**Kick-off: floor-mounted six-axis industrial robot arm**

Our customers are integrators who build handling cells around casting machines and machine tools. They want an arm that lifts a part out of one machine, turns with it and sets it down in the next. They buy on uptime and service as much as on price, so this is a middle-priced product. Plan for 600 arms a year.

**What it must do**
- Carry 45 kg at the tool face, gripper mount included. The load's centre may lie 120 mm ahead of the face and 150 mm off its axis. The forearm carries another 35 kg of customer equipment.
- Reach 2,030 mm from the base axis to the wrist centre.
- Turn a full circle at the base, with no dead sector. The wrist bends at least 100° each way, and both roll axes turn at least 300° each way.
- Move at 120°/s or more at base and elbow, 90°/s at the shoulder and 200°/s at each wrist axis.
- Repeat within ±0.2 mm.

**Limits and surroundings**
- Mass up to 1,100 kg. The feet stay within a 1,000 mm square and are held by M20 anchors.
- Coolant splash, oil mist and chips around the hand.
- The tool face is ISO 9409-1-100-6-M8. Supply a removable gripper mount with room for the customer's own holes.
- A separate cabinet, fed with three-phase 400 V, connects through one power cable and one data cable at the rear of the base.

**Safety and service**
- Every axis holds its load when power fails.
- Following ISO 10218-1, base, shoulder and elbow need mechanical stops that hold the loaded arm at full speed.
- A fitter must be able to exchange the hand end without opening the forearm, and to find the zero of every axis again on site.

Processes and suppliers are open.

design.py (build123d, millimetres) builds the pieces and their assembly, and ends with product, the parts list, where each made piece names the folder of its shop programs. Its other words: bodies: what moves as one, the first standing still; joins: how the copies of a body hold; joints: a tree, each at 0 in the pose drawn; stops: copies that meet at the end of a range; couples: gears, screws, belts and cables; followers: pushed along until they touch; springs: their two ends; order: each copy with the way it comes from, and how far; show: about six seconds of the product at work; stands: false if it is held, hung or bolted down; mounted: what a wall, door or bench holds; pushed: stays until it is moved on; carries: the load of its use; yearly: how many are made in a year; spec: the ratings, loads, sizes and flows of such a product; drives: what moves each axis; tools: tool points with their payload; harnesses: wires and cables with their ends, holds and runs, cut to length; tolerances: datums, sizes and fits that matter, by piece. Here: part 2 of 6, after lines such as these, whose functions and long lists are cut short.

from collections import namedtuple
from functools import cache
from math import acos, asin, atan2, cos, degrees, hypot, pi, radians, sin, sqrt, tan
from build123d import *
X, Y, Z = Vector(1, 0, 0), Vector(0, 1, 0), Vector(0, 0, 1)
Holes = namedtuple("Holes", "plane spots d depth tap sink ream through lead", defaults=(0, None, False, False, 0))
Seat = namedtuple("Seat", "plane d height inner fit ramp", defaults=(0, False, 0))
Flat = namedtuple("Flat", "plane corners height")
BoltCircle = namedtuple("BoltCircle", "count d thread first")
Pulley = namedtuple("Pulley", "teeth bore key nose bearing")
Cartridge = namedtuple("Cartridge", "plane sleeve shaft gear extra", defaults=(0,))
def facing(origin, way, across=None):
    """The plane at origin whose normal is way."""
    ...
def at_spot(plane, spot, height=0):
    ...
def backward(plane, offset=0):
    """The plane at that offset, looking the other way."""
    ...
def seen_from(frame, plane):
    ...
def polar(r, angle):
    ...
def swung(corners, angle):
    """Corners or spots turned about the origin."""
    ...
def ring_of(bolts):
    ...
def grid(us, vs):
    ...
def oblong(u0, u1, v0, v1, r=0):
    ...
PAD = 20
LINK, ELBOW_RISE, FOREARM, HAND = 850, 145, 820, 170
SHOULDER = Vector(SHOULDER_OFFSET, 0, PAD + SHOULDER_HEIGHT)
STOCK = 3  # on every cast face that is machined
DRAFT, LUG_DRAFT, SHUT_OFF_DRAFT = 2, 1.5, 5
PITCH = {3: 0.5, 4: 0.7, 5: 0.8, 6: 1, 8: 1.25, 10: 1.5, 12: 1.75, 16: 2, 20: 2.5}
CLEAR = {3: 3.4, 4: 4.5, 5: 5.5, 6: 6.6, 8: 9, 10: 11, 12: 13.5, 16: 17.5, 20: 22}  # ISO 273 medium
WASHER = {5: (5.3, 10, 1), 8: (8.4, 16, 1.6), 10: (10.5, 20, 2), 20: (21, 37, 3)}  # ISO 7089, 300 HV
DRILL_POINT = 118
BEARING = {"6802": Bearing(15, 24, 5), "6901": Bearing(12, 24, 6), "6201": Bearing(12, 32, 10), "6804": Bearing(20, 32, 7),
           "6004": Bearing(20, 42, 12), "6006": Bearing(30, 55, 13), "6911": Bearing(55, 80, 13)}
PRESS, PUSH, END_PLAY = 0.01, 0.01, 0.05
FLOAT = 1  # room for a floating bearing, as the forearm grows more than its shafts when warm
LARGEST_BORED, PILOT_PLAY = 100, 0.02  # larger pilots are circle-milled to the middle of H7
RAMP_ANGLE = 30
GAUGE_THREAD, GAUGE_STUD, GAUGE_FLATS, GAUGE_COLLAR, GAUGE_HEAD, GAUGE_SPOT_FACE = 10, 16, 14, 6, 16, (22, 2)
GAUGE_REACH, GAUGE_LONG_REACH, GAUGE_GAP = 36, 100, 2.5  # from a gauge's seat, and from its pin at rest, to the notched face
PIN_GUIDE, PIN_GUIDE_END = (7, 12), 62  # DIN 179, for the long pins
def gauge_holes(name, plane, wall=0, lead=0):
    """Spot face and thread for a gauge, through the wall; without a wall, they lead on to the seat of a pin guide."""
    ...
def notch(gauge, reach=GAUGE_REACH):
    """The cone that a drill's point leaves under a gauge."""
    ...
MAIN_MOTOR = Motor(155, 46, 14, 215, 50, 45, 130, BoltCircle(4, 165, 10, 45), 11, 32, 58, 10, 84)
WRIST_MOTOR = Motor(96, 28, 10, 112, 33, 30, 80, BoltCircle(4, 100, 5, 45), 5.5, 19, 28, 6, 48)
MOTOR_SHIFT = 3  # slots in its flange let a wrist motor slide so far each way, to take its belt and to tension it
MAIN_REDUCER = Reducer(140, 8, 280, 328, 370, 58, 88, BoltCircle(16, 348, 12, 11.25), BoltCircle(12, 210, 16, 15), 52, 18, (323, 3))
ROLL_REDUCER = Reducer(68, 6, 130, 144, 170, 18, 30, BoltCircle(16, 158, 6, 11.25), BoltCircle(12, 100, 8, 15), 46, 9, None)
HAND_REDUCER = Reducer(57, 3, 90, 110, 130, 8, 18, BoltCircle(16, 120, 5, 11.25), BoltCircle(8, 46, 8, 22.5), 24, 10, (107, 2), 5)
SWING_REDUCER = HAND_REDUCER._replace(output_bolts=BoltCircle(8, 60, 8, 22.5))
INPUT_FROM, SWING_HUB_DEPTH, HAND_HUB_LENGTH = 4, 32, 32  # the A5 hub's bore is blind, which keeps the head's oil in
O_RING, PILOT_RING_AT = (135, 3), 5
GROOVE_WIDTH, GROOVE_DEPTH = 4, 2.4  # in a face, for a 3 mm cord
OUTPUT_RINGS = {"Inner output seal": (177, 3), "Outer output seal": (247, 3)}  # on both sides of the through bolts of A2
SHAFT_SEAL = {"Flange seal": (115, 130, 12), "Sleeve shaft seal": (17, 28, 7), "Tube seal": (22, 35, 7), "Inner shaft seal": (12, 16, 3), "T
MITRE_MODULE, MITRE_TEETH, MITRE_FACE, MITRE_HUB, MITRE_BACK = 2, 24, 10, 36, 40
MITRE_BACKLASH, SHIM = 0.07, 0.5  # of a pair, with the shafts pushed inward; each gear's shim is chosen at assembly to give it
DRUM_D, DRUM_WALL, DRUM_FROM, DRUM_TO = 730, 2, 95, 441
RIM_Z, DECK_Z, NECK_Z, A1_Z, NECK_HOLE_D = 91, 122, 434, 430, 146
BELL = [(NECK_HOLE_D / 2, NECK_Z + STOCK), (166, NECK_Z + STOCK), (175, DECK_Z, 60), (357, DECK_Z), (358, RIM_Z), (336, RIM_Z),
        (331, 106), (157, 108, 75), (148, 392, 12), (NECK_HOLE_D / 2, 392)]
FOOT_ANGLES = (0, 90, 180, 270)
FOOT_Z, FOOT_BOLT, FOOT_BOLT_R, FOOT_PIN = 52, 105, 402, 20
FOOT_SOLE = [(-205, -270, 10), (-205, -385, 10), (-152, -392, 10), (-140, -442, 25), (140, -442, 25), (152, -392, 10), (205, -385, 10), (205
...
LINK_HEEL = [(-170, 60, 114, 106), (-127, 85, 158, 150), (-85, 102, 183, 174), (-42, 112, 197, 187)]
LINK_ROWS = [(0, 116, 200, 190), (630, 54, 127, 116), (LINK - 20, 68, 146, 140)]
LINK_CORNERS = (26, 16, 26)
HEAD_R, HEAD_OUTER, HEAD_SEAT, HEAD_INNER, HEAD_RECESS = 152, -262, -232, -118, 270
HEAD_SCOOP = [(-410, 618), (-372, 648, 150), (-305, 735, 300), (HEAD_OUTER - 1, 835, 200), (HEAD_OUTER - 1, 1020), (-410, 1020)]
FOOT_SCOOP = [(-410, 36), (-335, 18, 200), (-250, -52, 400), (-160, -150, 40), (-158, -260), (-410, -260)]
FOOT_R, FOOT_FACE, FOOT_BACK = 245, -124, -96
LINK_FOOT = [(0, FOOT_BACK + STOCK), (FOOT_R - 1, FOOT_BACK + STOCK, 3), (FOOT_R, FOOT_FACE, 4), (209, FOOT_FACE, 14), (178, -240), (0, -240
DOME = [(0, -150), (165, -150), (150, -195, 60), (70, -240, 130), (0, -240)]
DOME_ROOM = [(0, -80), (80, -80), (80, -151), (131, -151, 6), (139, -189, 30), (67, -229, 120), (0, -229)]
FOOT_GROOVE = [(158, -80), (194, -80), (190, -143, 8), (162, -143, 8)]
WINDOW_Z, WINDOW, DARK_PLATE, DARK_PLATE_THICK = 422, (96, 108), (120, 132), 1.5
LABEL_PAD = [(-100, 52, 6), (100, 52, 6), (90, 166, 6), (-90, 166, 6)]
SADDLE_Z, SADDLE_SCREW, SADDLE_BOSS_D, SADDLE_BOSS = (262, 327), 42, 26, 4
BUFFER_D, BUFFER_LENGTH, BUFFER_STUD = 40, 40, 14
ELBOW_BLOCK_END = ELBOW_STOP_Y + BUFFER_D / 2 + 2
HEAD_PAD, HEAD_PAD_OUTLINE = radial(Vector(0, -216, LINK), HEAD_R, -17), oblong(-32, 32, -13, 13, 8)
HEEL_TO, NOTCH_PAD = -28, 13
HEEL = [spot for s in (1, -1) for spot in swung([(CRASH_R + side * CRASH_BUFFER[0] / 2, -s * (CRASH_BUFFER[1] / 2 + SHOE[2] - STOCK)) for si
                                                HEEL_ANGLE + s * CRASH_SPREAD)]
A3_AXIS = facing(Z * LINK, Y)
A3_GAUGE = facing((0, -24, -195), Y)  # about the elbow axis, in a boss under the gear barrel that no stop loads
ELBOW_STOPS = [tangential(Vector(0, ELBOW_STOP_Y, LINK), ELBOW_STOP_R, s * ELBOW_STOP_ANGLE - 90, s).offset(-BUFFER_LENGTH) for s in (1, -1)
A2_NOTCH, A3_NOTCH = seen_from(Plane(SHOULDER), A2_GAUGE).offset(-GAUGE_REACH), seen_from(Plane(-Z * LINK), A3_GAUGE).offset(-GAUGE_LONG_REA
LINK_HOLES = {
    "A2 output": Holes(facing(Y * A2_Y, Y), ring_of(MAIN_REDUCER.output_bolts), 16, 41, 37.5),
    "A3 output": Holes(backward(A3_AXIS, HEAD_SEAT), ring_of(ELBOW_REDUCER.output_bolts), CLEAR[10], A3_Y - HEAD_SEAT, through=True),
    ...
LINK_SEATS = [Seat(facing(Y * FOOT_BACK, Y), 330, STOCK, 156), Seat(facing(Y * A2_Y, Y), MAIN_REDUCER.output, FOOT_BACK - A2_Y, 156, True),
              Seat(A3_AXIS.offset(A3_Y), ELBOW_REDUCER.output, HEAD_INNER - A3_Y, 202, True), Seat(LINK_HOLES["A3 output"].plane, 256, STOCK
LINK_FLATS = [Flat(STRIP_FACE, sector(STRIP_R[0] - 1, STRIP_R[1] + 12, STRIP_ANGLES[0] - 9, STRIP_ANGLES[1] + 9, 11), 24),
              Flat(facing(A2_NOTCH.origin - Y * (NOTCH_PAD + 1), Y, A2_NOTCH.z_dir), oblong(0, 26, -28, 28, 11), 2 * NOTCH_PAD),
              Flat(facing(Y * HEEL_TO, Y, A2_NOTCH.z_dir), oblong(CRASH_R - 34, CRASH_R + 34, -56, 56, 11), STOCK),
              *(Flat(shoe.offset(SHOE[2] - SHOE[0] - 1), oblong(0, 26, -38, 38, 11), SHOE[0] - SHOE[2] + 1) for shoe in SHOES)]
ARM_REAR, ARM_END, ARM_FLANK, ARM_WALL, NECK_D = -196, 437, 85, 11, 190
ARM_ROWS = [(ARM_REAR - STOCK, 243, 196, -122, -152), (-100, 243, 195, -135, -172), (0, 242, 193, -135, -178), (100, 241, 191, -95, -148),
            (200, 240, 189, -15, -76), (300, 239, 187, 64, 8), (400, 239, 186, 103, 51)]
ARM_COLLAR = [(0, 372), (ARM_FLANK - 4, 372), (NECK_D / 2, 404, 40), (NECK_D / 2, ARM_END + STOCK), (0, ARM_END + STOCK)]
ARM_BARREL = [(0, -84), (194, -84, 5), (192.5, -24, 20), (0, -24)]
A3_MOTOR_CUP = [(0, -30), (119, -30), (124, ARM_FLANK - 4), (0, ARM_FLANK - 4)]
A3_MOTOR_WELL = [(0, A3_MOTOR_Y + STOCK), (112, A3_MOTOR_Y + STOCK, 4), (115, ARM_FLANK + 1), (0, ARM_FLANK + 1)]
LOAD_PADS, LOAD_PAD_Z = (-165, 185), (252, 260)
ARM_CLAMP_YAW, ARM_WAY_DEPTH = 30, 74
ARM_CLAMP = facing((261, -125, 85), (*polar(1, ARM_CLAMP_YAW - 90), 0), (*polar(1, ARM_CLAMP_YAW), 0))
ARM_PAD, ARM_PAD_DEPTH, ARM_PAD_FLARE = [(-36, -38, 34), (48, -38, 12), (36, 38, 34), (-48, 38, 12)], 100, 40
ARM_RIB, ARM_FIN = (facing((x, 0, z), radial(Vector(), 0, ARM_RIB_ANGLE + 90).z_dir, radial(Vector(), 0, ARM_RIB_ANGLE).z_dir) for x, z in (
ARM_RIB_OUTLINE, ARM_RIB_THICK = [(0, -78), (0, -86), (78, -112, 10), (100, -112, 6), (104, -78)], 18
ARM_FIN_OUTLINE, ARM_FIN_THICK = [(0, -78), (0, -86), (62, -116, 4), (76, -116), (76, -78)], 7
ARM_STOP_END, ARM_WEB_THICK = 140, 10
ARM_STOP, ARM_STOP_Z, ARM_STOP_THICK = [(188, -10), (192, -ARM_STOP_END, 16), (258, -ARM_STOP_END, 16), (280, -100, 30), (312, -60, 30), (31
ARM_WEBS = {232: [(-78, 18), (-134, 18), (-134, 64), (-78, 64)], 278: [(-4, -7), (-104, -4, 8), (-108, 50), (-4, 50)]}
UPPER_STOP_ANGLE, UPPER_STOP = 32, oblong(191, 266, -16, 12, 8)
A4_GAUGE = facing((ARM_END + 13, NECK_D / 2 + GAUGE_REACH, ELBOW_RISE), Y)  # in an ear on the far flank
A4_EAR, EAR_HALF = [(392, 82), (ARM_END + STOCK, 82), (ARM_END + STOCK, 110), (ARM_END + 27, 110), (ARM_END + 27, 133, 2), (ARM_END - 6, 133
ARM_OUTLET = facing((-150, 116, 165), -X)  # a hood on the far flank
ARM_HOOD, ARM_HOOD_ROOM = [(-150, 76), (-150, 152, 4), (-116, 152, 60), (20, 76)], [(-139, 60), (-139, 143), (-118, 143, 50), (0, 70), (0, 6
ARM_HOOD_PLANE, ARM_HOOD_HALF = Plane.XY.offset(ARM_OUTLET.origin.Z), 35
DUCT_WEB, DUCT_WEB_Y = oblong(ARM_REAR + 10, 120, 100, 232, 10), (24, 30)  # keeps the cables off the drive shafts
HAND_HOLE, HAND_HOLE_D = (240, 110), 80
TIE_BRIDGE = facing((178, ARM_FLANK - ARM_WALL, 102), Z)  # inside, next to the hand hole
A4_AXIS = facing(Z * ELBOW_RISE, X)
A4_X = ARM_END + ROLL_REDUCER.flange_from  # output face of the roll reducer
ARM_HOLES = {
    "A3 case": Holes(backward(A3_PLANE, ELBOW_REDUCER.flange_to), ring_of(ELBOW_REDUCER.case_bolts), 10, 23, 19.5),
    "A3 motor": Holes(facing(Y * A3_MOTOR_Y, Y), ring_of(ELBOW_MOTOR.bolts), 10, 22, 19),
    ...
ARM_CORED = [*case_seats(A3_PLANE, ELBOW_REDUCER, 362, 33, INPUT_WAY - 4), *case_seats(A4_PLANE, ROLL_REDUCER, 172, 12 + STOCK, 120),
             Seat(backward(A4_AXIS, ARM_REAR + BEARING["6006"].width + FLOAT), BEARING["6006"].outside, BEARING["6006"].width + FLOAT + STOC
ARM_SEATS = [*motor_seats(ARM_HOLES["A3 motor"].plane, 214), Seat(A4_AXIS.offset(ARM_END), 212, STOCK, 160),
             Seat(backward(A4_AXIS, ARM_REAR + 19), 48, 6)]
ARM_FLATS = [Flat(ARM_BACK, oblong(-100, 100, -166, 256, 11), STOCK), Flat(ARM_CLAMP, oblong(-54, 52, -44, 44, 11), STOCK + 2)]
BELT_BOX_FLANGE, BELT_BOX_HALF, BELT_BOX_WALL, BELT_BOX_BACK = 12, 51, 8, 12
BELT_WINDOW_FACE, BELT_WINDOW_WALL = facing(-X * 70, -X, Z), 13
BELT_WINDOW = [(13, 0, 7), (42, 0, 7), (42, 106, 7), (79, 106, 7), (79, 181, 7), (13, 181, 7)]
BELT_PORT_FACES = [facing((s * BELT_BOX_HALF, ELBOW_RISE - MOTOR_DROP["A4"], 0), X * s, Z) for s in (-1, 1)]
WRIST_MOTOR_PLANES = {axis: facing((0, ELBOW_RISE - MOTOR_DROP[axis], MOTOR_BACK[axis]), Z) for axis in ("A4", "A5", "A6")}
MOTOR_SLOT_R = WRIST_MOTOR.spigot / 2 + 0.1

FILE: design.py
MOTOR_SLOT = oblong(-MOTOR_SLOT_R, MOTOR_SLOT_R, -MOTOR_SLOT_R - MOTOR_SHIFT, MOTOR_SLOT_R + MOTOR_SHIFT, MOTOR_SLOT_R)
BELT_BOX_FLATS = [Flat(facing((0, 0, 0), -Z, -X), oblong(-80, 80, -141, 226, 11), STOCK), *(Flat(face, oblong(-11, 44, -33, 33, 7), 25) for face in BELT_PORT_FACES),
                  *(Flat(plane, oblong(-84, 64, -66, top, 11), STOCK) for plane, top in zip(WRIST_MOTOR_PLANES.values(), (53, 53, 64))),
                  *(Flat(WRIST_MOTOR_PLANES[axis].offset(-BELT_BOX_BACK - 1), MOTOR_SLOT, BELT_BOX_BACK + 1) for axis in ("A4", "A5")),
                  Flat(BELT_WINDOW_FACE, oblong(-10, 104, -24, 206, 7), 7), Flat(BELT_WINDOW_FACE.offset(-BELT_WINDOW_WALL - 3), BELT_WINDOW, BELT_WINDOW_WALL + 3)]
BELT_PITCH, BELT_WIDTH, BELT_BACK, BELT_CORD = 5, 15, 1.6, 0.57  # HTD 5M; the cord lies so far above a pulley's tips
PULLEY_GROOVE_R, PULLEY_GROOVE_DEPTH, PULLEY_FLANK_ANGLE, PULLEY_TIP_R = 1.6, 2.2, 6, 0.5  # ISO 13050 H5M
PULLEY_LENGTH, PULLEY_NOSE, PULLEY_RIM, PULLEY_RIM_RISE, PULLEY_SCREW_AT = 20.5, 1, 1.5, 2.9, 7.5
SHAFT_D = 12
A5_TUBE, A4_TUBE = (20, 22, 14), (30, 35, 24)  # journal, outside, bore
BUSH, BUSH_PLAY = (15, 12), 0.05  # ISO 2795, in the A5 tube's nose: it lifts the A6 shaft's whirling speed to 3500 rpm or more, against 2750 in use
PULLEY = {"Wrist pulley": Pulley(36, SHAFT_D, 4, 18, None), "Motor pulley": Pulley(36, WRIST_MOTOR.shaft, WRIST_MOTOR.key, 30, None),
          "A4 tube pulley": Pulley(40, A4_TUBE[0], 4, 37, "6804"), "A5 tube pulley": Pulley(36, A5_TUBE[0], 4, 23, None),
          "A4 motor pulley": Pulley(28, WRIST_MOTOR.shaft, WRIST_MOTOR.key, 30, None)}
PULLEY_D = {name: round(p.teeth * BELT_PITCH / pi - 2 * BELT_CORD, 1) for name, p in PULLEY.items()}
COUPLING_D, COUPLING_LENGTH, COUPLING_STEP, COUPLING_NOSE, COUPLING_SCREW_AT = 38, 46, 21, 14.5, 11
COUPLING_MOTOR_SCREW_AT = 32
MUFF_D, MUFF_LENGTH, MUFF_SCREW_AT = 24, 46, 11  # the A6 shaft's keyed end slides in it, which lets the wrist come off and the forearm grow when warm
MUFF_KEY_PLAY = 0.05  # D10
SLIP = 0.02  # comes off a spigot that slides in
KEY_LONG, KEY_SHORT = 16, 10

# ---------------------------------------------------------------- wrist, about the wrist centre
WRIST_REAR, WRIST_SIDE, FORK, WRIST_SPIGOT, WRIST_DRAFT = -341, 76, 58, 124, 1.5
FAR, A5_Y = 36, 89  # the far side stands out so much more than the near one, for the A5 reducer's output face
SIDES = ((1, FAR), (-1, 0))
# Station, crown, height of the side face.
WRIST_ROWS = [(-304, 94, 52), (-278, 88, 60), (-252, 78, 64), (-226, 72, 66), (-200, 70, 66)]
WRIST_COLLAR = [(0, WRIST_REAR - STOCK), (NECK_D / 2, WRIST_REAR - STOCK), (NECK_D / 2, -300, 30), (78, -270), (0, -270)]
WRIST_RAMP = [(-310, 76), (-304, 88), (-295, 116), (-310, 116)]
WRIST_ROOM, WRIST_ROOM_END = oblong(-46, 46, -54, 54, 36), -160
WRIST_BAY, WRIST_BAY_END = oblong(-286, -168, -44, 44, 24), 84
FORK_GAP = [(100, -100), (-150, -100), (-140, -66, 30), (-124, -30, 60), (-124, 30, 60), (-140, 66, 30), (-150, 100), (100, 100)]
WRIST_BUFFER, WRIST_STOPS = (15, 10, 4, 6), [facing((-132, 0, 48 * s), (36, 0, 16 * s), Y) for s in (1, -1)]
A5_CROSS_X, A6_CROSS_X = -235, -200
BELT_LENGTH = {"A4 motor belt": 615, "A5 motor belt": 400, "A5 wrist belt": 655, "A6 wrist belt": 585}
ROLLER_AT, ROLLER_D, ROLLER_LENGTH, ROLLER_GAP = (-128, 21.5), 30, 17, 1.5  # presses on the back of each wrist belt
ECCENTRIC_THROW, ECCENTRIC_COLLAR, ECCENTRIC_LENGTH = 3.5, (17.5, 3), 16
ROLLER_BEARINGS = (ECCENTRIC_COLLAR[1], ECCENTRIC_LENGTH - BEARING["6802"].width - END_PLAY)  # between the collar and the screw's washer
COVER_REAR, COVER_HALF, COVER_CORNER, COVER_HEIGHT, COVER_EDGE, COVER_WALL, COVER_RIM = -293, 66, 40, 20.5, 13, 4, 22
COVER_SPOTS = [*grid((-229, -162, -95, -28), (-54, 54)), *(polar(55, a) for a in (-62, 0, 62)), *grid((-281,), (-27, 27))]
COVER_LABEL, COVER_BOSS, COVER_PIP_D = oblong(-253, -123, -39, 39, 4), (-75, 46, 34), 10
SLEEVE_D, SLEEVE_FLANGE_D, SLEEVE_FLANGE_AT, SLEEVE_END, SLEEVE_CAP = 55, 80, 67, 72, 3
SLEEVE_SEAT, SLEEVE_SEAL_AT = SLEEVE_FLANGE_AT - SHIM, MITRE_BACK + BEARING["6201"].width + 1
SLEEVE_RING, SLEEVE_GROOVE = (51, 2), (52, 60.35, 63)  # diameter, from, to
BELT_WAY, BELT_WAY_HALF, SLEEVE_POCKET_D = 72, 34, 82  # floor and half width of the belt channels
BELT_FLOORS, COVER_FACES = ([facing(Y * s * (y + extra), Y * s) for s, extra in SIDES] for y in (BELT_WAY, WRIST_SIDE))
SLEEVE_BOLTS, SLEEVE_JACKS = BoltCircle(4, 71, 4, 0), BoltCircle(2, 71, 4, 45)
CARTRIDGES = {"A5 cross shaft": Cartridge(facing(X * A5_CROSS_X, Y), "Long bearing sleeve-1", "Long cross shaft-1", "Mitre gear-1", FAR),
              "A6 cross shaft": Cartridge(facing(X * A6_CROSS_X, -Y), "Bearing sleeve-1", "Cross shaft-1", "Mitre gear-2"),
              "A6 stub shaft": Cartridge(facing(X * A6_CROSS_X, X, Z), "Bearing sleeve-2", "A6 stub shaft-1", "Left-hand mitre gear-1")}
HEAD_CARTRIDGE = Cartridge(facing((0, 0, 0), X, Y + Z), "Bearing sleeve-3", "A6 input shaft-1", "Left-hand mitre gear-2")
# The pivot shaft's sleeve is also the head's near trunnion. It sits in a boss inside the cheek, and its screws alone hold 8 kN by friction
TRUNNION = Cartridge(facing((0, 0, 0), -Y, -X), "Trunnion sleeve-1", "Cross shaft-2", "Mitre gear-3")
TRUNNION_D, TRUNNION_FLANGE_D, TRUNNION_BOSS_D, TRUNNION_BOSS_Y, TRUNNION_Y = 62, 86, 100, 53, 30  # the last is where the head's bearing begins
TRUNNION_BOLTS, TRUNNION_JACKS = BoltCircle(8, 76, 5, 22.5), BoltCircle(2, 76, 5, 0)
TRUNNION_FACE, TRUNNION_SEAT = TRUNNION.plane.offset(SLEEVE_SEAT), SLEEVE_SEAT - TRUNNION_BOSS_Y
A5_PLANE, A5_BEARING = facing(Y * A5_Y, -Y), BELT_FLOORS[0].offset(-BEARING["6901"].width)
CHEEK = BELT_WAY + FAR - A5_Y
WRIST_BOLT_R, WRIST_BOLT_ANGLES, WRIST_BOLT_SEAT, SCALLOP = 84, [a + b for a in (90, 270) for b in (-17, 0, 17)], 47, 19
WRIST_BOLTS = [polar(WRIST_BOLT_R, a) for a in WRIST_BOLT_ANGLES]
# Two pins in the neck carry the wrist 14 mm before the A6 shaft meets its muff; the first clocks it, the second has play
GUIDE_PIN, GUIDE_PIN_DEPTH, GUIDE_PINS, GUIDE_HOLES = (12, 60), 24, grid((82, -82), (0,)), (12.03, 12.2)
OUTPUT_PINS, OUTPUT_PIN_DEPTH, PULL_DOWEL = [(-36, 0), (36, 0)], 7, (6, 24)  # ISO 8735, m6
A5_GAUGE, A5_EAR = facing((82, A5_Y - SWING_REDUCER.flange_to + GAUGE_REACH, 0), Y), oblong(50, 96, -14, 14, 13)  # on the far cheek


def sleeve_seats(cartridge, pocket):
    """Pocket for a sleeve's flange, and its cored bore."""
    seat = cartridge.plane.offset(SLEEVE_SEAT + cartridge.extra)
    return [Seat(seat, SLEEVE_POCKET_D, pocket, SLEEVE_D - 2 * STOCK - 2), Seat(seat.offset(-32), SLEEVE_D, 32, SLEEVE_D - 2 * STOCK - 2, True, SLEEVE_RING[1])]


def sleeve_threads(cartridge):
    return Holes(cartridge.plane.offset(SLEEVE_SEAT + cartridge.extra), ring_of(SLEEVE_BOLTS), 4, 12, 9)


WRIST_HOLES = {
    "neck": Holes(facing(X * (WRIST_REAR + WRIST_BOLT_SEAT), X), WRIST_BOLTS, CLEAR[8], WRIST_BOLT_SEAT, sink=(17, 2), through=True),
    **{f"guide pin {k}": Holes(facing(X * WRIST_REAR, -X), [GUIDE_PINS[k]], d, GUIDE_PIN[1] - GUIDE_PIN_DEPTH + 1, ream=not k) for k, d in enumerate(GUIDE_HOLES)},
    "A5 output": Holes(BELT_FLOORS[0], ring_of(SWING_REDUCER.output_bolts), CLEAR[8], CHEEK, sink=(17, 8 + WASHER[8][2]), through=True),
    "A5 shaft": Holes(BELT_FLOORS[0], [(0, 0)], 20, CHEEK + STOCK, through=True),
    "A5 pins": Holes(BELT_FLOORS[0], OUTPUT_PINS, PULL_DOWEL[0], CHEEK, ream=True, through=True),
    **{f"buffer {k}": Holes(plane, [(0, 0)], 4, 9.5, 7.5) for k, plane in enumerate(WRIST_STOPS)},
    **{name: Holes(facing(Z * s * WRIST_ROWS[-1][1], Z * s), [(-190, 0)], 12, 16, 16, sink=(20, 4), through=True) for name, s in (("oil", 1), ("drain", -1))},
    **gauge_holes("A5", A5_GAUGE, 17),
    **{f"roller {k}": Holes(floor, [ROLLER_AT], 5, 11.5, 9.5) for k, floor in enumerate(BELT_FLOORS)},
    **{f"cover {k}": Holes(face, COVER_SPOTS, 5, 14, 11) for k, face in enumerate(COVER_FACES)},
    **{name: sleeve_threads(cartridge) for name, cartridge in CARTRIDGES.items()},
    "trunnion": Holes(TRUNNION_FACE, ring_of(TRUNNION_BOLTS), TRUNNION_BOLTS.thread, TRUNNION_SEAT + STOCK, TRUNNION_SEAT + STOCK, through=True),
}
WRIST_SEATS = [
    Seat(facing(X * WRIST_REAR, -X), 204, STOCK, 88), Seat(facing(X * (WRIST_REAR + 4), -X), WRIST_SPIGOT, 4, 88, True),
    *(seat for cartridge in CARTRIDGES.values() for seat in sleeve_seats(cartridge, WRIST_SIDE - SLEEVE_SEAT)),
    *(Seat(at_spot(floor, ROLLER_AT), ROLLER_D + 2 * ECCENTRIC_THROW + 3, WRIST_SIDE - BELT_WAY) for floor in BELT_FLOORS),
    Seat(TRUNNION_FACE, TRUNNION_FLANGE_D + 2, WRIST_SIDE - SLEEVE_SEAT, TRUNNION_D - 2 * STOCK - 2),
    Seat(TRUNNION_FACE.offset(-TRUNNION_SEAT - STOCK - 1), TRUNNION_D, TRUNNION_SEAT + STOCK + 1, TRUNNION_D - 2 * STOCK - 2, True),
    Seat(BELT_FLOORS[0], SLEEVE_POCKET_D + 2, WRIST_SIDE - BELT_WAY), Seat(A5_BEARING.offset(-FLOAT), BEARING["6901"].outside, BEARING["6901"].width + FLOAT, 0, True)]
WRIST_FLATS = [Flat(COVER_FACES[0], oblong(COVER_REAR - 6, 86, -72, 72, COVER_CORNER - 10), STOCK), Flat(COVER_FACES[1], oblong(COVER_REAR - 2, 86, -72, 72, COVER_CORNER + 4), 18),
               *(Flat(floor, oblong(x, 0, -BELT_WAY_HALF, BELT_WAY_HALF, 11), WRIST_SIDE - BELT_WAY) for floor, x in zip(BELT_FLOORS, (A5_CROSS_X, A6_CROSS_X)))]
CHEEK_PAD = oblong(-50, 50, -50, 50, 30)  # inside the left cheek, for the A5 reducer's output
NECK_FROM, NECK_TO, NECK_SPIGOT, NECK_NOSE_D, NECK_BORE = ARM_END + 1, FOREARM + WRIST_REAR, 3, 56, 32
NECK_END = FOREARM + A5_CROSS_X - MITRE_BACK - SHIM
TUBE_SEAL_X, TUBE_SHIM = NECK_END - BEARING["6004"].width - 2 - SHAFT_SEAL["Tube seal"][2], (20.1, 26)
NECK_HOLES = {
    "output": Holes(Plane.XY.offset(NECK_TO + NECK_SPIGOT - NECK_FROM), ring_of(ROLL_REDUCER.output_bolts), CLEAR[8], NECK_TO + NECK_SPIGOT - A4_X, sink=(17, 10), through=True),
    "wrist": Holes(Plane.XY.offset(NECK_TO - NECK_FROM), WRIST_BOLTS, 8, 25, 21),
    "pins": Holes(Plane.XY.offset(NECK_TO - NECK_FROM), GUIDE_PINS, GUIDE_PIN[0], GUIDE_PIN_DEPTH, ream=True),
}
NECK_NOTCH = notch(seen_from(A4_AXIS.offset(NECK_FROM), A4_GAUGE))

HEAD_HALF, NOSE_D, HEAD_END, HEAD_FLAT_END = 57, 156, 128, 111
# The flats run out further at their corners, so that the nose clears the cheek while the buffer is squeezed
HEAD_FLAT = [(x, s * z) for s in (1, -1) for x, z in [(0, 90), (HEAD_FLAT_END + 8, 90), (HEAD_FLAT_END + 8, 54), (HEAD_FLAT_END, 42)][::s]]
HEAD_ROWS = [(0, 70, 67), (25, 71.5, 65), (50, 74, 60), (75, 77, 55), (100, 77.5, 51)]
A6_X = HEAD_END + HAND_REDUCER.flange_to  # output face of the flange reducer
A6_PLANE = facing(X * A6_X, -X)
NOSE_BOLTS = BoltCircle(12, 143, 5, 0)
HEAD_ROOM = [(-46, -46, 46), (MITRE_BACK, -46, 32), (MITRE_BACK, 46, 32), (-46, 46, 46)]
HEAD_POCKET, HEAD_POCKET_Y = [(0, 30), (44, 36, 8), (56, 48, 6), (78, 48, 6), (78, 62, 6), (0, 57, 6)], (STOCK - TRUNNION_Y, 24)  # above and below the sleeve
HEAD_BULGE = [(0, 80), (55, 80), (60, 88), (61, HEAD_FLAT_END + 1), (0, HEAD_FLAT_END + 1)]  # round the A6 reducer
HEAD_BOSS_FACE = backward(A5_PLANE, SWING_REDUCER.flange_to)
HEAD_BOSS, HEAD_TAB = [(0, -20), (66.8, -20), (66, STOCK), (0, STOCK)], oblong(56, 93, -11, 11, 10)  # for the A5 reducer and the A5 notch
HEAD_SLOT_FLOOR, HEAD_SLOT_R = facing(-Y * (TRUNNION_BOSS_Y - 1), -Y), TRUNNION_BOSS_D / 2 + 2  # by this slot the head passes over the cheek's boss
HEAD_SLOT = [(-80, -HEAD_SLOT_R, 11), (HEAD_SLOT_R, -HEAD_SLOT_R, HEAD_SLOT_R), (HEAD_SLOT_R, HEAD_SLOT_R, HEAD_SLOT_R), (-80, HEAD_SLOT_R, 11)]
TRUNNION_SEAL = Seat(HEAD_SLOT_FLOOR.offset(-SHAFT_SEAL["Trunnion seal"][2]), *SHAFT_SEAL["Trunnion seal"][1:], 70, True)
NOSE_HOLES = Holes(Plane.XY.offset(15), ring_of(NOSE_BOLTS), CLEAR[5], 15, sink=(10, 1.5), through=True, lead=15)
NOSE_LENGTH, NOSE_TAPER_FROM, NOSE_TIP_D = 30, 5, 138
# Tool flange to ISO 9409-1-100-6-M8.
FLANGE_D, FLANGE_RIM, FLANGE_RECESS, FLANGE_RECESS_DEPTH, FLANGE_PIN = 125, 11, 63, 6, 8
FLANGE_BOLTS = BoltCircle(6, 100, 8, 0)
FLANGE_PIN_AT = polar(FLANGE_BOLTS.d / 2, 90)
ADAPTER, ADAPTER_THICK = [(-85, -38, 4), (-50, -38), (135, -88, 8), (135, 104, 8), (-85, 104, 4)], 20
BLOCK, BLOCK_THICK, BLOCK_BORE_AT = oblong(-85, 15, -38, 52, 4), 42, (-38, 8)
BLOCK_PIN_AT = (-70, 35)
FLANGE_LENGTH = HAND - A6_X
A6_GAUGE_SIDE, A6_GAUGE_TILT = Vector(0, *polar(1, 15)), 20  # in an ear on the head's far side, leaning away from the tool
A6_GAUGE = facing(X * (HAND - FLANGE_RIM / 2) + A6_GAUGE_SIDE * FLANGE_D / 2, A6_GAUGE_SIDE - X * tan(radians(A6_GAUGE_TILT)), X.cross(A6_GAUGE_SIDE)).offset(GAUGE_REACH)
A6_EAR = [(115, 72), (130, 72), (134, 77), (167, 77), (167, 93), (163.5, 102.5, 2), (128, 89.5, 10), (115, 80)]
HEAD_CORED = [case_seats(A5_PLANE, SWING_REDUCER, 0, 0, 76)[1], case_seats(A6_PLANE, HAND_REDUCER, 0, 0, 72)[1], sleeve_seats(HEAD_CARTRIDGE, 21)[0],
              TRUNNION_SEAL, Seat(facing(-Y * TRUNNION_Y, -Y), BEARING["6911"].outside - PRESS, -TRUNNION_SEAL.plane.origin.Y - TRUNNION_Y, 64, True)]
HEAD_FACES = [Seat(HEAD_BOSS_FACE, 140, STOCK, 98), Seat(Plane.YZ.offset(HEAD_END), NOSE_D + 4, HAND - HEAD_END, 98)]
HEAD_BORE = sleeve_seats(HEAD_CARTRIDGE, 0)[1]
HEAD_FLATS = [Flat(HEAD_BOSS_FACE, oblong(52, 104, -20, 20, 11), STOCK), Flat(HEAD_SLOT_FLOOR, HEAD_SLOT, HEAD_HALF + HEAD_SLOT_FLOOR.origin.Y)]
HEAD_HOLES = {
    "A5 case": Holes(HEAD_BOSS_FACE, ring_of(SWING_REDUCER.case_bolts), 5, 15, 12),
    "A5 notch": notch(A5_GAUGE),
    "A6 case": Holes(Plane.YZ.offset(HEAD_END), ring_of(HAND_REDUCER.case_bolts), 5, 13.5, 11.5),
    "nose": Holes(Plane.YZ.offset(HEAD_END), ring_of(NOSE_BOLTS), 5, 13, 10.5),
    "sleeve": sleeve_threads(HEAD_CARTRIDGE),
    "oil": Holes(facing(-X * HEAD_ROWS[0][1], -X), grid((0,), (-20, 20)), 12, 33, 33, sink=(20, 7), through=True),  # filler and drain
    **gauge_holes("A6", A6_GAUGE, 20),
}
FLANGE_HOLES = {
    "output": Holes(Plane.XY.offset(FLANGE_LENGTH - FLANGE_RECESS_DEPTH), ring_of(HAND_REDUCER.output_bolts), CLEAR[8], FLANGE_LENGTH - FLANGE_RECESS_DEPTH, sink=(14, 9),
                    through=True),
    "tool": Holes(Plane.XY.offset(FLANGE_LENGTH), ring_of(FLANGE_BOLTS), 8, 19, 16),
    "pin": Holes(Plane.XY.offset(FLANGE_LENGTH), [FLANGE_PIN_AT], FLANGE_PIN, 8, ream=True),
}
FLANGE_NOTCH = notch(seen_from(Plane.YZ.offset(A6_X), A6_GAUGE))
ADAPTER_SPIGOT, ADAPTER_SPIGOT_D = 4, FLANGE_RECESS - 0.08  # e8
ADAPTER_HOLES = {
    "flange": Holes(Plane.XY.offset(ADAPTER_THICK), ring_of(FLANGE_BOLTS)[:4], CLEAR[8], ADAPTER_THICK, sink=(14, 10), through=True),
    "block": Holes(Plane.XY.offset(ADAPTER_THICK), [BLOCK_BORE_AT], 10, ADAPTER_THICK, ADAPTER_THICK, through=True),
    "block pin": Holes(Plane.XY.offset(ADAPTER_THICK), [BLOCK_PIN_AT], FLANGE_PIN, 8, ream=True),
    "flange pin": Holes(facing((*FLANGE_PIN_AT, 0), -Z), [(0, 0)], FLANGE_PIN, 8, ream=True),
    "edge": Holes(facing((ADAPTER[0][0], 70, ADAPTER_THICK / 2), -X), [(0, 0)], 10, 24, 19),
}
BLOCK_HOLES = {
    "screw": Holes(Plane.XY.offset(BLOCK_THICK), [BLOCK_BORE_AT], CLEAR[10], BLOCK_THICK, sink=(18, 22), through=True),
    "pin": Holes(facing((*BLOCK_PIN_AT, 0), -Z), [(0, 0)], FLANGE_PIN, 9, ream=True),
    "side": Holes(facing((BLOCK[0][0], 0, 26), -X), grid((-12, 28), (0,)), 6, 16, 12),
}
COVER_HOLES = Holes(Plane.XY.offset(COVER_HEIGHT), COVER_SPOTS, CLEAR[5], COVER_HEIGHT, sink=(10, 10.5), through=True)

# Shafts: steps (diameter, end), bore, and key seats (middle, length), from the shaft's first end; seats: (diameter, depth) in the other end, outermost first;
# track: from where to where it is hardened for a lip seal.
Shaft = namedtuple("Shaft", "steps bore keys seats track", defaults=((), ()))
MITRE_FRONT = 19
A4_TUBE_X, A5_TUBE_X = ARM_REAR - 13, ARM_REAR - PULLEY_LENGTH - 15
A6_SHAFT_X = ARM_REAR - 2 * PULLEY_LENGTH - COUPLING_STEP
A5_GEAR_X, A6_GEAR_X = FOREARM + A5_CROSS_X, FOREARM + A6_CROSS_X
BUSH_X = A5_GEAR_X - MITRE_FRONT
TUBE_TRACK_D, TUBE_TRACK_FROM = A5_TUBE[1] - 0.1, TUBE_SEAL_X - 3 - A5_TUBE_X  # ground into the tube's skin, within the h11 of DIN 3760
A5_TUBE_END = BUSH_X + BUSH[1] + SHAFT_SEAL["Inner shaft seal"][2]
STUB_FROM = MITRE_FRONT - MUFF_LENGTH / 2 + FLOAT
A6_SHAFT_END = A6_GEAR_X + STUB_FROM - 2 * FLOAT
ROLL_INPUT_X = A4_X - ROLL_REDUCER.length
PULLEY_END = SLEEVE_END + PULLEY_LENGTH
A5_HUB_Y, A6_HUB_X = A5_Y - INPUT_FROM, A6_X - HAND_REDUCER.length - HAND_REDUCER.hub
A5_STUB_Y, A5_PRESSED, A5_COLLAR_D = A5_HUB_Y - SWING_HUB_DEPTH + 2, 9, 15
# An end screw draws the A6 wave generator and a spacer up against the outer bearing of their shaft
A6_HUB_END, END_WASHER = A6_HUB_X + HAND_HUB_LENGTH, (5.5, 18, 2)  # DIN 440
END_THREAD = Holes(Plane.XY.offset(A6_HUB_END - 0.5 - MITRE_FRONT), [(0, 0)], 5, 13.5, 11.5)
HUB_SEAT_D, COLLAR_D = SHAFT_D - PUSH, SHAFT_SEAL["Sleeve shaft seal"][0]
MITRE_KEY = 30


def gear_shaft(start, end, key, extra=0):
    """Heights count from the gear's apex. The collar is the seal's track and both bearings' shoulder; the keyed ends pass freely through lip and rings."""
    width, outer = BEARING["6201"].width, SLEEVE_END + extra
    steps = [(HUB_SEAT_D, MITRE_BACK), (SHAFT_D, MITRE_BACK + width), (COLLAR_D, outer - width), (SHAFT_D, outer)] + [(HUB_SEAT_D, end)] * (end > outer)
    track = [SLEEVE_SEAL_AT - start + z for z in (0, SHAFT_SEAL["Sleeve shaft seal"][2])]
    return Shaft([(d, z - start) for d, z in steps], 0, [(z - start, KEY_LONG) for z in (MITRE_KEY, key)], track=track)

SHAFT = {
    "A4 tube": Shaft([(A4_TUBE[0], 26), (A4_TUBE[1], ROLL_INPUT_X - A4_TUBE_X), (A4_TUBE[0], ROLL_INPUT_X - A4_TUBE_X + 40)], A4_TUBE[2],
                     [(6.5, KEY_SHORT), (ROLL_INPUT_X - A4_TUBE_X + 20, KEY_LONG)]),
    "A5 tube": Shaft([(A5_TUBE[0], 22), (A5_TUBE[1], TUBE_TRACK_FROM), (TUBE_TRACK_D, NECK_END - BEARING["6004"].width - A5_TUBE_X), (A5_TUBE[0], A5_TUBE_END - A5_TUBE_X)],
                     A5_TUBE[2], [(7.5, KEY_SHORT), (A5_GEAR_X - MITRE_KEY - A5_TUBE_X, KEY_LONG)], [SHAFT_SEAL["Inner shaft seal"][1:], (BUSH[0] - 3 * PRESS, BUSH[1])],
                     (TUBE_TRACK_FROM + 1, TUBE_SEAL_X + SHAFT_SEAL["Tube seal"][2] + 1 - A5_TUBE_X)),
    "A6 shaft": Shaft([(SHAFT_D - SLIP, A6_SHAFT_END - A6_SHAFT_X)], 0, [(10.5, KEY_LONG), (A6_SHAFT_END - A6_SHAFT_X - 10.5, KEY_LONG)]),
    "A6 stub shaft": gear_shaft(STUB_FROM, SLEEVE_END, MITRE_FRONT - MUFF_SCREW_AT),
    **{name: gear_shaft(MITRE_FRONT, PULLEY_END + extra, SLEEVE_END + extra + 10, extra) for name, extra in (("Cross shaft", 0), ("Long cross shaft", FAR))},
    "A5 input shaft": Shaft([(d, y - A5_STUB_Y) for d, y in ((HUB_SEAT_D, A5_HUB_Y - A5_PRESSED), (SHAFT_D, A5_HUB_Y), (A5_COLLAR_D, A5_BEARING.origin.Y),
                                                             (SHAFT_D, BELT_WAY + FAR), (HUB_SEAT_D, PULLEY_END + FAR))],
                            0, [(11, KEY_LONG), (SLEEVE_END + FAR + 10 - A5_STUB_Y, KEY_LONG)]),
    "A6 input shaft": gear_shaft(MITRE_FRONT, MITRE_FRONT + END_THREAD.plane.origin.Z, A6_HUB_X + 9),
}


# ================================================================ features
def outline(corners):
    """A closed wire through corners (u, v), or (u, v, radius) where they are rounded."""
    points = [Vector(c[0], c[1]) for c in corners]
    ends, edges = [], []
    for k, (corner, p) in enumerate(zip(corners, points)):
        r = corner[2] if len(corner) > 2 else 0
        a, b = (points[k - 1] - p).normalized(), (points[(k + 1) % len(points)] - p).normalized()
        half = acos(max(-1, min(1, a.dot(b)))) / 2
        reach = r / tan(half)
        ends.append((p + a * reach, p + (a + b).normalized() * (r / sin(half) - r) if r else None, p + b * reach))
    for k, (start, middle, end) in enumerate(ends):
        following = ends[(k + 1) % len(ends)][0]
        if middle:
            edges.append(Edge.make_three_point_arc(start, middle, end))
        if (following - end).length > 1e-6:
            assert (following - end).dot(points[(k + 1) % len(ends)] - points[k]) > 0, f"the radius at {corners[k]} is too large"
            edges.append(Edge.make_line(end, following))
    return Wire(edges)


def inset(corners, by):
    """The outline with every side moved inward."""
    points = [Vector(c[0], c[1]) for c in corners]
    sense = 1 if sum(p.cross(q).Z for p, q in zip(points, points[1:] + points[:1])) > 0 else -1
    moved = []
    for k, (corner, p) in enumerate(zip(corners, points)):
        a, b = (p - points[k - 1]).normalized(), (points[(k + 1) % len(points)] - p).normalized()
        q = p + Z.cross(a + b) * (sense * by / (1 + a.dot(b)))
        r = corner[2] if len(corner) > 2 else 0
        moved.append((q.X, q.Y, r and max(r - by * (1 if a.cross(b).Z * sense > 0 else -1), 0.5)))
    return moved


def turned(profile, plane=Plane.XY, mode=Mode.ADD):
    """Revolves corners (radius, height) about the plane's normal."""
    section = Plane(plane.origin, plane.x_dir, -plane.y_dir) * Face(outline(profile))
    return revolve(section, Axis(plane.origin, plane.z_dir), mode=mode)


def disc(d, start, end, plane=Plane.XY, mode=Mode.ADD, bore=0):
    return turned([(bore / 2, start), (d / 2, start), (d / 2, end), (bore / 2, end)], plane, mode)


def slab(corners, start, end, plane=Plane.XY, mode=Mode.ADD, draft=0, edge=0):
    """Extrudes an outline from start to end; it narrows by the draft, and its far edge is rounded."""
    foot = plane.offset(start) * outline(corners)
    if draft:
        solid = Solid.make_loft([foot, plane.offset(end) * outline(inset(corners, abs(end - start) * tan(radians(draft))))], True)
    else:
        solid = Solid.extrude(Face(foot), plane.z_dir * (end - start))
    if edge:
        solid = solid.fillet(edge, solid.edges().group_by(Axis(plane.origin, plane.z_dir * (end - start)))[-1])
    add(solid, mode=mode)


def rib(corners, half, plane, pull):
    """An outline between two sides that close in along the pull; half its thickness holds at its middle."""
    face = plane * Face(outline(corners))
    solid = Solid.extrude(face.translate(plane.z_dir * -2 * half), plane.z_dir * 4 * half)
    for side in (plane.z_dir, -plane.z_dir):
        solid = solid.split(Plane(face.center() + side * half, z_dir=side + pull * tan(radians(LUG_DRAFT))), Keep.BOTTOM)
    add(solid)


def sloped_pad(corners, plane, depth, flare):
    """A pad whose top lies on the plane, and whose drafted sides run along the vector depth; its rear side flares out."""
    foot = plane * outline(inset([(u - flare * (u < 0), v, r) for u, v, r in corners], -depth.length * tan(radians(DRAFT))))
    add(Solid.make_loft([plane * outline(corners), foot.translate(depth)], True))


def drill_size(holes):
    """The drill before tap or reamer."""
    if holes.tap:
        return holes.d - PITCH[holes.d]
    return round(holes.d) - 0.25 if holes.ream else holes.d


def drill(*patterns):
    """Cuts hole patterns: counterbore, thread or reamed length, and the drill's own depth and point."""
    tools = []
    for h in patterns:
        r, core = h.d / 2, drill_size(h) / 2
        top = h.lead + 0.5
        profile = [(0, top), (h.sink[0] / 2, top), (h.sink[0] / 2, -h.sink[1]), (r, -h.sink[1])] if h.sink else [(0, top), (r, top)]
        if h.through:
            profile += [(r, -h.depth - 1), (0, -h.depth - 1)]
        else:
            full, end = h.tap or h.depth, h.depth + h.ream
            profile += [(r, -full), (core, -full)] * (core < r) + [(core, -end), (0, -end - core / tan(radians(DRILL_POINT / 2)))]
        tool = Solid.revolve(Plane.XZ * Face(outline(profile)), 360, Axis.Z)
        tools += [at_spot(h.plane, spot).location * tool for spot in h.spots]
    add(tools, mode=Mode.SUBTRACT)


LEAD_IN = 0.5


def seat_size(seat):
    return seat.d + PILOT_PLAY * (seat.fit and seat.d > LARGEST_BORED)


def groove_middle(o_ring):
    return sum(o_ring) + 0.6


def face_groove(plane, o_ring=O_RING):
    """For an O-ring, sunk below the plane."""
    disc(groove_middle(o_ring) + GROOVE_WIDTH, -GROOVE_DEPTH, 0, plane, Mode.SUBTRACT, groove_middle(o_ring) - GROOVE_WIDTH)


def machine(*cuts):
    """Cuts seats and flats; a seat that fits has a lead-in."""
    for cut in cuts:
        if isinstance(cut, Flat):
            slab(cut.corners, 0, cut.height + 0.5, cut.plane, Mode.SUBTRACT)
        else:
            r, top = seat_size(cut) / 2, cut.height + 0.5
            lead, slope = (cut.ramp, tan(radians(RAMP_ANGLE))) if cut.ramp else (LEAD_IN, 1)
            mouth = [(r, cut.height - lead), (r + (lead + 0.5) * slope, top)] if cut.fit else [(r, top)]
            turned([(cut.inner / 2, 0), (r, 0), *mouth, (cut.inner / 2, top)], cut.plane, Mode.SUBTRACT)


def core_out(*seats):
    """Leaves deep seats open in the casting, with stock on wall and floor."""
    for seat in seats:
        disc(seat.d - 2 * STOCK, STOCK, seat.height + 2 * STOCK, seat.plane, Mode.SUBTRACT)


def barrel_section(x, half, crown, upper, lower, keel):
    """A section across x with flat sides and an arched top and bottom."""
    a, b, c, d = (x, -half, upper), (x, half, upper), (x, half, lower), (x, -half, lower)
    return Wire([Edge.make_three_point_arc(a, (x, 0, crown), b), Edge.make_line(b, c), Edge.make_three_point_arc(c, (x, 0, keel), d), Edge.make_line(d, a)])


# ================================================================ castings
SIDE_VIEW = facing((0, 0, 0), -Y)  # u is x, v is z, and heights count toward -y


@cache
def base_casting():
    with BuildPart() as base:
        turned(BELL)
        for angle in FOOT_ANGLES:
            side = Plane.XY.rotated((0, 0, angle))
            slab(FOOT_SOLE, PAD - STOCK, FOOT_Z, side, draft=DRAFT)
            slab(FOOT_WALL, FOOT_Z - 10, DRUM_FROM, side, draft=DRAFT)
        for angle in DRUM_PADS:
            slab(swung(DRUM_PAD, angle), RIM_Z, DECK_Z, draft=DRAFT)
        # Shelf with the stop's track, and the post for the zeroing notch.
        slab(TRACK_SHELF, SHELF_Z, TRACK_Z + STOCK)
        slab(TRACK_FENCE, TRACK_Z, PLATE_FROM, edge=2)
        slab(inset(TRACK, STOCK), TRACK_Z + STOCK, TRACK_Z - TRACK_DEPTH + STOCK, mode=Mode.SUBTRACT)
        turned([(0, -TRACK_LID), (12, -TRACK_LID), (11, STOCK), (0, STOCK)], A1_GAUGE.offset(-GAUGE_LONG_REACH))
        # Connector box.
        slab(INLET_BOX, -INLET_DEPTH - INLET_WALL, STOCK, INLET)
        slab(INLET_ROOM, STOCK + 1, -INLET_DEPTH, INLET, Mode.SUBTRACT, edge=4)
    return base.part


def make_base_frame():
    with BuildPart() as base:
        add(base_casting())
        machine(*BASE_SEATS, BASE_SCREW_SEAT, *BASE_FLATS)
        drill(*BASE_HOLES.values())
    return base.part


@cache
def column_casting():
    inside = HOUSING_R - HOUSING_WALL
    seat_y = A2_Y + MAIN_REDUCER.flange_to - STOCK
    with BuildPart() as column:
        # Leg and lugs of the shoulder housing, and the rear box with its lug.
        slab(HOUSING_LEG, -HOUSING_FAR + 9, -HOUSING_NEAR - 9, SIDE_VIEW, edge=6)
        slab(LEG_POCKET, -HOUSING_FAR, -HOUSING_NEAR - 22, SIDE_VIEW, Mode.SUBTRACT, edge=6)
        for angle, r, profile in HOUSING_LUGS:
            turned(profile, at_spot(A2_AXIS, polar(r, -angle)))
        turned([(0, HOUSING_NEAR), (HOUSING_R - 6, HOUSING_NEAR), (HOUSING_FAR_R - 6, HOUSING_FAR), (0, HOUSING_FAR)], A2_AXIS, Mode.SUBTRACT)
        slab(REAR_BOX, -REAR_BOX_FAR, -HOUSING_NEAR, SIDE_VIEW, edge=6)
        slab(REAR_RIDGE, -REAR_BOX_FAR, -LUG_TO + 8, SIDE_VIEW)
        slab(REAR_POCKET, -REAR_BOX_FAR - 1, -HOUSING_NEAR - REAR_WALL, SIDE_VIEW, Mode.SUBTRACT, edge=6)
        slab(inset(BOARD_POCKET, -REAR_WALL), -REAR_WALL, -BOARD_POCKET_DEPTH - BOARD_FLOOR, BOARD_FACE, edge=6)
        slab(SIDE_WALL, -HOUSING_NEAR - SIDE_WALL_THICK, -HOUSING_NEAR - 1, SIDE_VIEW, edge=5)
        lug = at_spot(SIDE_VIEW, LUG_AT)
        turned([(0, -LUG_TO), (LUG_D / 2, -LUG_TO, 6), (LUG_D / 2, -LUG_FROM, 6), (0, -LUG_FROM)], lug)
        disc(LUG_BORE, 30, -LUG_FROM + 1, lug, Mode.SUBTRACT)
        # Round plate, and the cone over the A1 reducer.
        turned(PLATE)
        slab(PLATE_TONGUE, PLATE_WEB, PLATE_TO)
        for corners, ends in ((RIM_STRIP, RIM_STRIP_Z), (COVER_LUG, (PLATE_FROM + 5, PLATE_TO))):
            for z in ends:
                slab(corners, PLATE_PARTING, z, draft=8)
        slab(PLATFORM, PLATE_TO - 5, PLATFORM_Z, draft=DRAFT, edge=5)
        slab(PLATFORM_PAD, PLATE_TO, PLATFORM_PAD_Z, draft=8, edge=3)
        slab(inset(PLATFORM_PAD, 12), PLATE_WEB, PLATFORM_PAD_Z - 14, mode=Mode.SUBTRACT, draft=8)
        turned(GEAR_CONE)
        slab(oblong(-38, 38, -18, 18, 8), 0, -40, CONE_CLAMP, draft=-DRAFT)
        # Shoulder housing: open to the link, ribbed toward the motor.
        turned([(0, seat_y), (194, seat_y), (202, 2), (inside, 2), (inside + 6, -4), (inside, HOUSING_NEAR + 2), (inside + 2, HOUSING_NEAR), (HOUSING_R, HOUSING_NEAR, 8),
                (HOUSING_FAR_R, HOUSING_FAR, 7), (HOUSING_FAR_R - 13, HOUSING_FAR), (inside + 9, 24), (inside + 3, 18), (203, 18), (198, 23), (194, A2_WALL_Y), (111, A2_WALL_Y),
                (105, A2_MOTOR_Y + STOCK), (0, A2_MOTOR_Y + STOCK)], A2_AXIS)
        for k in range(RIB_COUNT):
            out = Vector(cos(2 * pi * k / RIB_COUNT), 0, sin(2 * pi * k / RIB_COUNT))
            slab(RIB, -RIB_WALL / 2, RIB_WALL / 2, Plane(SHOULDER, out, out.cross(Y)))
        slab(HATCH_PAD, -10, 0, HATCH_FACE)
        slab(HATCH, -40, 40, HATCH_FACE, Mode.SUBTRACT)
        for stop in SHOULDER_STOPS:
            slab(stop, -SHOULDER_STOP_Y[0], -SHOULDER_STOP_Y[1], facing(SHOULDER, -Y))
        relief = facing((MAIN_MOTOR.side / 2 + MOTOR_RELIEF, 0, SHOULDER.Z), X)
        slab(oblong(8, 84, -66, 66, 10), 1, HOUSING_WALL, relief)
        slab(oblong(-70, 60, -90, 90, 10), 0, -10, relief, Mode.SUBTRACT, draft=-45)
        # Frame and pocket for the resolver board.
        slab(BOARD_FRAME, -20, STOCK, BOARD_FACE)
        slab(BOARD_POCKET, STOCK + 1, -BOARD_POCKET_DEPTH, BOARD_FACE, Mode.SUBTRACT, edge=5)
        disc(BOARD_GLAND.thread + 2, -BOARD_FLOOR - 1, 4, BOARD_BACK, Mode.SUBTRACT)
        # Pedestal of the conduit clamp.
        slab(PEDESTAL_RIB, PLATE_TO - 5, PEDESTAL_RIB_Z, edge=8)
        with BuildPart(mode=Mode.PRIVATE) as pedestal:
            slab(oblong(-CLAMP_SIDE / 2, CLAMP_SIDE / 2, -CLAMP_SIDE / 2, CLAMP_SIDE / 2, CLAMP_CORNER), STOCK, -125, PEDESTAL, draft=-4)
            split(bisect_by=Plane.XY.offset(PLATE_TO - 5))
        add(pedestal.part)
        turned([(0, -112), (42, -112), (38, -30), (CABLE_WAY / 2, -16), (CABLE_WAY / 2, STOCK + 1), (0, STOCK + 1)], PEDESTAL, Mode.SUBTRACT)
        slab(CABLE_SLOT, PLATE_FROM - 1, PLATE_TO + 3, mode=Mode.SUBTRACT)
        # Gear chambers.
        turned(GEAR_MOUTH, mode=Mode.SUBTRACT)
        slab(DOG_BOSS, -DOG_BOSS_HALF, DOG_BOSS_HALF, SIDE_VIEW)
        disc(26, -PIN_GUIDE_END, GAUGE_SPOT_FACE[1], A1_GAUGE)
        disc(20, -16, GAUGE_SPOT_FACE[1], A2_GAUGE)
        core_out(*COLUMN_CORED)
        for plane in (A1_PLANE, A2_PLANE):
            back = MAIN_REDUCER.length
            turned([(0, back - 10), (158, back - 10), (156, back + 6), (INPUT_WAY / 2, back + 6), (INPUT_WAY / 2, back + 50), (0, back + 50)], plane, Mode.SUBTRACT)
    return column.part


def make_column():
    with BuildPart() as column:
        add(column_casting())
        machine(*COLUMN_CORED, *COLUMN_SEATS, *COLUMN_FLATS)
        drill(*COLUMN_HOLES.values())
    return column.part


def link_body(wall=0):
    """The link's six-sided trunk, or the room inside a wall."""
    sections = []
    for z, *halves in LINK_HEEL + LINK_ROWS:
        side = list(zip(halves, (LINK_OUTER, LINK_PARTING, LINK_INNER), LINK_CORNERS))
        sections.append(Plane.XY.offset(z) * outline(inset(side + [(-x, y, r) for x, y, r in reversed(side)], wall)))
    return Solid.make_loft(sections[:len(LINK_HEEL) + 1]) + Solid.make_loft(sections[len(LINK_HEEL):], True)


@cache
def link_casting():
    axis, face = facing((0, 0, 0), Y), facing(Y * LINK_OUTER, -Y)
    with BuildPart() as link:
        # Trunk, foot and head.
        add(link_body())
        turned(LINK_FOOT, axis)
        turned([(0, HEAD_INNER), (HEAD_R - 2, HEAD_INNER, 4), (HEAD_R, HEAD_OUTER, 6), (0, HEAD_OUTER)], A3_AXIS)
        # Cable way, scooped open at foot and head.
        for scoop in (HEAD_SCOOP, FOOT_SCOOP):
            slab(scoop, -260, 260, Plane.YZ, Mode.SUBTRACT)
        add(link_body(LINK_WALL), mode=Mode.SUBTRACT)
        disc(HEAD_RECESS, HEAD_OUTER - 5, HEAD_SEAT + 10, A3_AXIS, Mode.SUBTRACT)
        turned([(0, HEAD_INNER - 5), (HEAD_R - 9, HEAD_INNER - 5), (HEAD_R - 9, HEAD_SEAT - STOCK, 5), (0, HEAD_SEAT - STOCK)], A3_AXIS)
        turned([(0, HEAD_INNER), (104, HEAD_INNER), (103, HEAD_SEAT + 10, 12), (0, HEAD_SEAT + 10)], A3_AXIS, Mode.SUBTRACT)
        turned(DOME, axis)
        for room in (DOME_ROOM, FOOT_GROOVE):
            turned(room, axis, Mode.SUBTRACT)
        # Outer face: core window in its frame, saddle bosses, label pad.
        window = at_spot(face, (0, WINDOW_Z))
        slab(oblong(-DARK_PLATE[0] / 2 - 5, DARK_PLATE[0] / 2 + 5, -DARK_PLATE[1] / 2 - 5, DARK_PLATE[1] / 2 + 5, 16), -4, 3, window, draft=10)
        slab(oblong(-WINDOW[0] / 2, WINDOW[0] / 2, -WINDOW[1] / 2, WINDOW[1] / 2, 14), -LINK_WALL - 1, 4, window, Mode.SUBTRACT)
        slab(LABEL_PAD, -2, 2, face, draft=15)
        slab(HEAD_PAD_OUTLINE, -6, 6, HEAD_PAD, draft=10, edge=4)
        for spot in LINK_HOLES["saddles"].spots:
            turned([(0, -2), (SADDLE_BOSS_D / 2 + 1, -2), (SADDLE_BOSS_D / 2 - 1, SADDLE_BOSS, 2), (0, SADDLE_BOSS)], at_spot(face, spot))
        # Heel and block for the buffers, and the pad for the A2 zeroing notch.
        slab(HEEL, -FOOT_BACK, -HEEL_TO - STOCK, SIDE_VIEW, edge=2)
        reach = [plane.from_local_coords((0, side * (BUFFER_D / 2 + 2))) for plane in ELBOW_STOPS for side in (-1, 1)]
        slab([(p.X, p.Z, 2) for p in reach], -LINK_INNER + 4, -ELBOW_BLOCK_END, SIDE_VIEW, edge=2)
        slab(oblong(-NOTCH_PAD, NOTCH_PAD - 4, -NOTCH_PAD, NOTCH_PAD, 4), -12, STOCK, A2_NOTCH)
        # The A3 notch's post stands free of the buffers' block, on a rib from the head.
        foot = LINK_INNER - A3_NOTCH.origin.Y
        disc(44, foot, 30, A3_NOTCH, Mode.SUBTRACT)
        turned([(0, foot - 2), (12, foot - 2), (11, STOCK), (0, STOCK)], A3_NOTCH)
        slab(oblong(-8, 8, -52, 0), foot - 2, -4, A3_NOTCH, draft=DRAFT)
    return link.part


def make_link():
    with BuildPart() as link:
        add(link_casting())
        machine(*LINK_SEATS, *LINK_FLATS)
        for o_ring in OUTPUT_RINGS.values():
            face_groove(LINK_HOLES["A2 output"].plane, o_ring)
        drill(*LINK_HOLES.values())
    return link.part


def forearm_body(wall=0):
    """The forearm's trunk, or the room inside a wall."""
    return Solid.make_loft([barrel_section(x, ARM_FLANK - wall, crown - wall, upper - wall / 3, lower + wall / 2, keel + 1.3 * wall)
                            for x, crown, upper, lower, keel in ARM_ROWS])

@cache
def forearm_casting():
    axis = facing((0, 0, 0), Y)
    with BuildPart() as arm:
        add(forearm_body())
        turned(ARM_COLLAR, A4_AXIS)
        for x, z in zip(LOAD_PADS, LOAD_PAD_Z):
            slab(oblong(x - 19, x + 19, -40, 40, 18), 226, z, draft=6, edge=3)
        rib(ARM_HOOD, ARM_HOOD_HALF, ARM_HOOD_PLANE, Y)
        # Pad for the conduit, between the two stop lugs, and its ribs.
        sloped_pad(ARM_PAD, ARM_CLAMP.offset(STOCK), Y * ARM_PAD_DEPTH, ARM_PAD_FLARE)
        slab(swung(UPPER_STOP, UPPER_STOP_ANGLE), ARM_FLANK - 5, ARM_STOP_END, SIDE_VIEW, draft=LUG_DRAFT, edge=4)
        rib(ARM_STOP, ARM_STOP_THICK / 2, Plane.XY.offset(ARM_STOP_Z), -Y)
        for x, corners in ARM_WEBS.items():
            rib(corners, ARM_WEB_THICK / 2, Plane.YZ.offset(x), -Y)
        rib(ARM_RIB_OUTLINE, ARM_RIB_THICK / 2, ARM_RIB, -Y)
        rib(ARM_FIN_OUTLINE, ARM_FIN_THICK / 2, ARM_FIN, -Y)
        with BuildPart(mode=Mode.PRIVATE) as room:
            add(forearm_body(ARM_WALL))
            slab(oblong(-100, 100, -200, 260), ARM_REAR + 18, 378, Plane.YZ, Mode.INTERSECT)
        add(room.part, mode=Mode.SUBTRACT)
        # Elbow gear chamber and motor well.
        slab(DUCT_WEB, -DUCT_WEB_Y[0], -DUCT_WEB_Y[1], SIDE_VIEW)
        turned(ARM_BARREL, axis)
        turned(A3_MOTOR_CUP, axis)
        turned(A3_MOTOR_WELL, axis, Mode.SUBTRACT)
        disc(INPUT_WAY, -50, 100, axis, Mode.SUBTRACT)
        slab(oblong(-22, 22, -18, 6, 5), -7, 7, TIE_BRIDGE)
        slab(oblong(-10, 10, -9, -1, 3), -7, 7, TIE_BRIDGE, Mode.SUBTRACT)
        # The zeroing gauges' boss and ear.
        turned([(0, -PIN_GUIDE_END), (13, -PIN_GUIDE_END), (14.5, 7 - PIN_GUIDE_END), (13, GAUGE_SPOT_FACE[1]), (0, GAUGE_SPOT_FACE[1])], A3_GAUGE)
        slab(A4_EAR, -EAR_HALF, EAR_HALF, Plane.XY.offset(ELBOW_RISE))
        # Openings for cables, shafts and cores.
        disc(CABLE_WAY, -ARM_WAY_DEPTH, STOCK + 1, ARM_CLAMP, Mode.SUBTRACT)
        slab(ARM_HOOD_ROOM, 8 - ARM_HOOD_HALF, ARM_HOOD_HALF - 8, ARM_HOOD_PLANE, Mode.SUBTRACT)
        disc(GROMMET_HOLE, -ARM_WALL - 1, 1, ARM_OUTLET, Mode.SUBTRACT)
        disc(HAND_HOLE_D, -ARM_FLANK - 1, -ARM_FLANK + ARM_WALL + 1, at_spot(SIDE_VIEW, HAND_HOLE), Mode.SUBTRACT)
        disc(124, 370, ARM_END, A4_AXIS, Mode.SUBTRACT)
        disc(42, ARM_REAR - STOCK - 1, ARM_REAR + 19, A4_AXIS, Mode.SUBTRACT)
        core_out(*ARM_CORED)
    return arm.part


def make_forearm():
    with BuildPart() as arm:
        add(forearm_casting())
        machine(*ARM_CORED, *ARM_SEATS, *ARM_FLATS)
        drill(*ARM_HOLES.values())
    return arm.part


def nose_of(section, way):
    """Closes a trunk with half a turn of its last section about the A5 axis."""
    half = Face(section).split(Plane.XY, Keep.TOP)
    revolve(half, Axis((0, 0, 0), Y * way), 180)
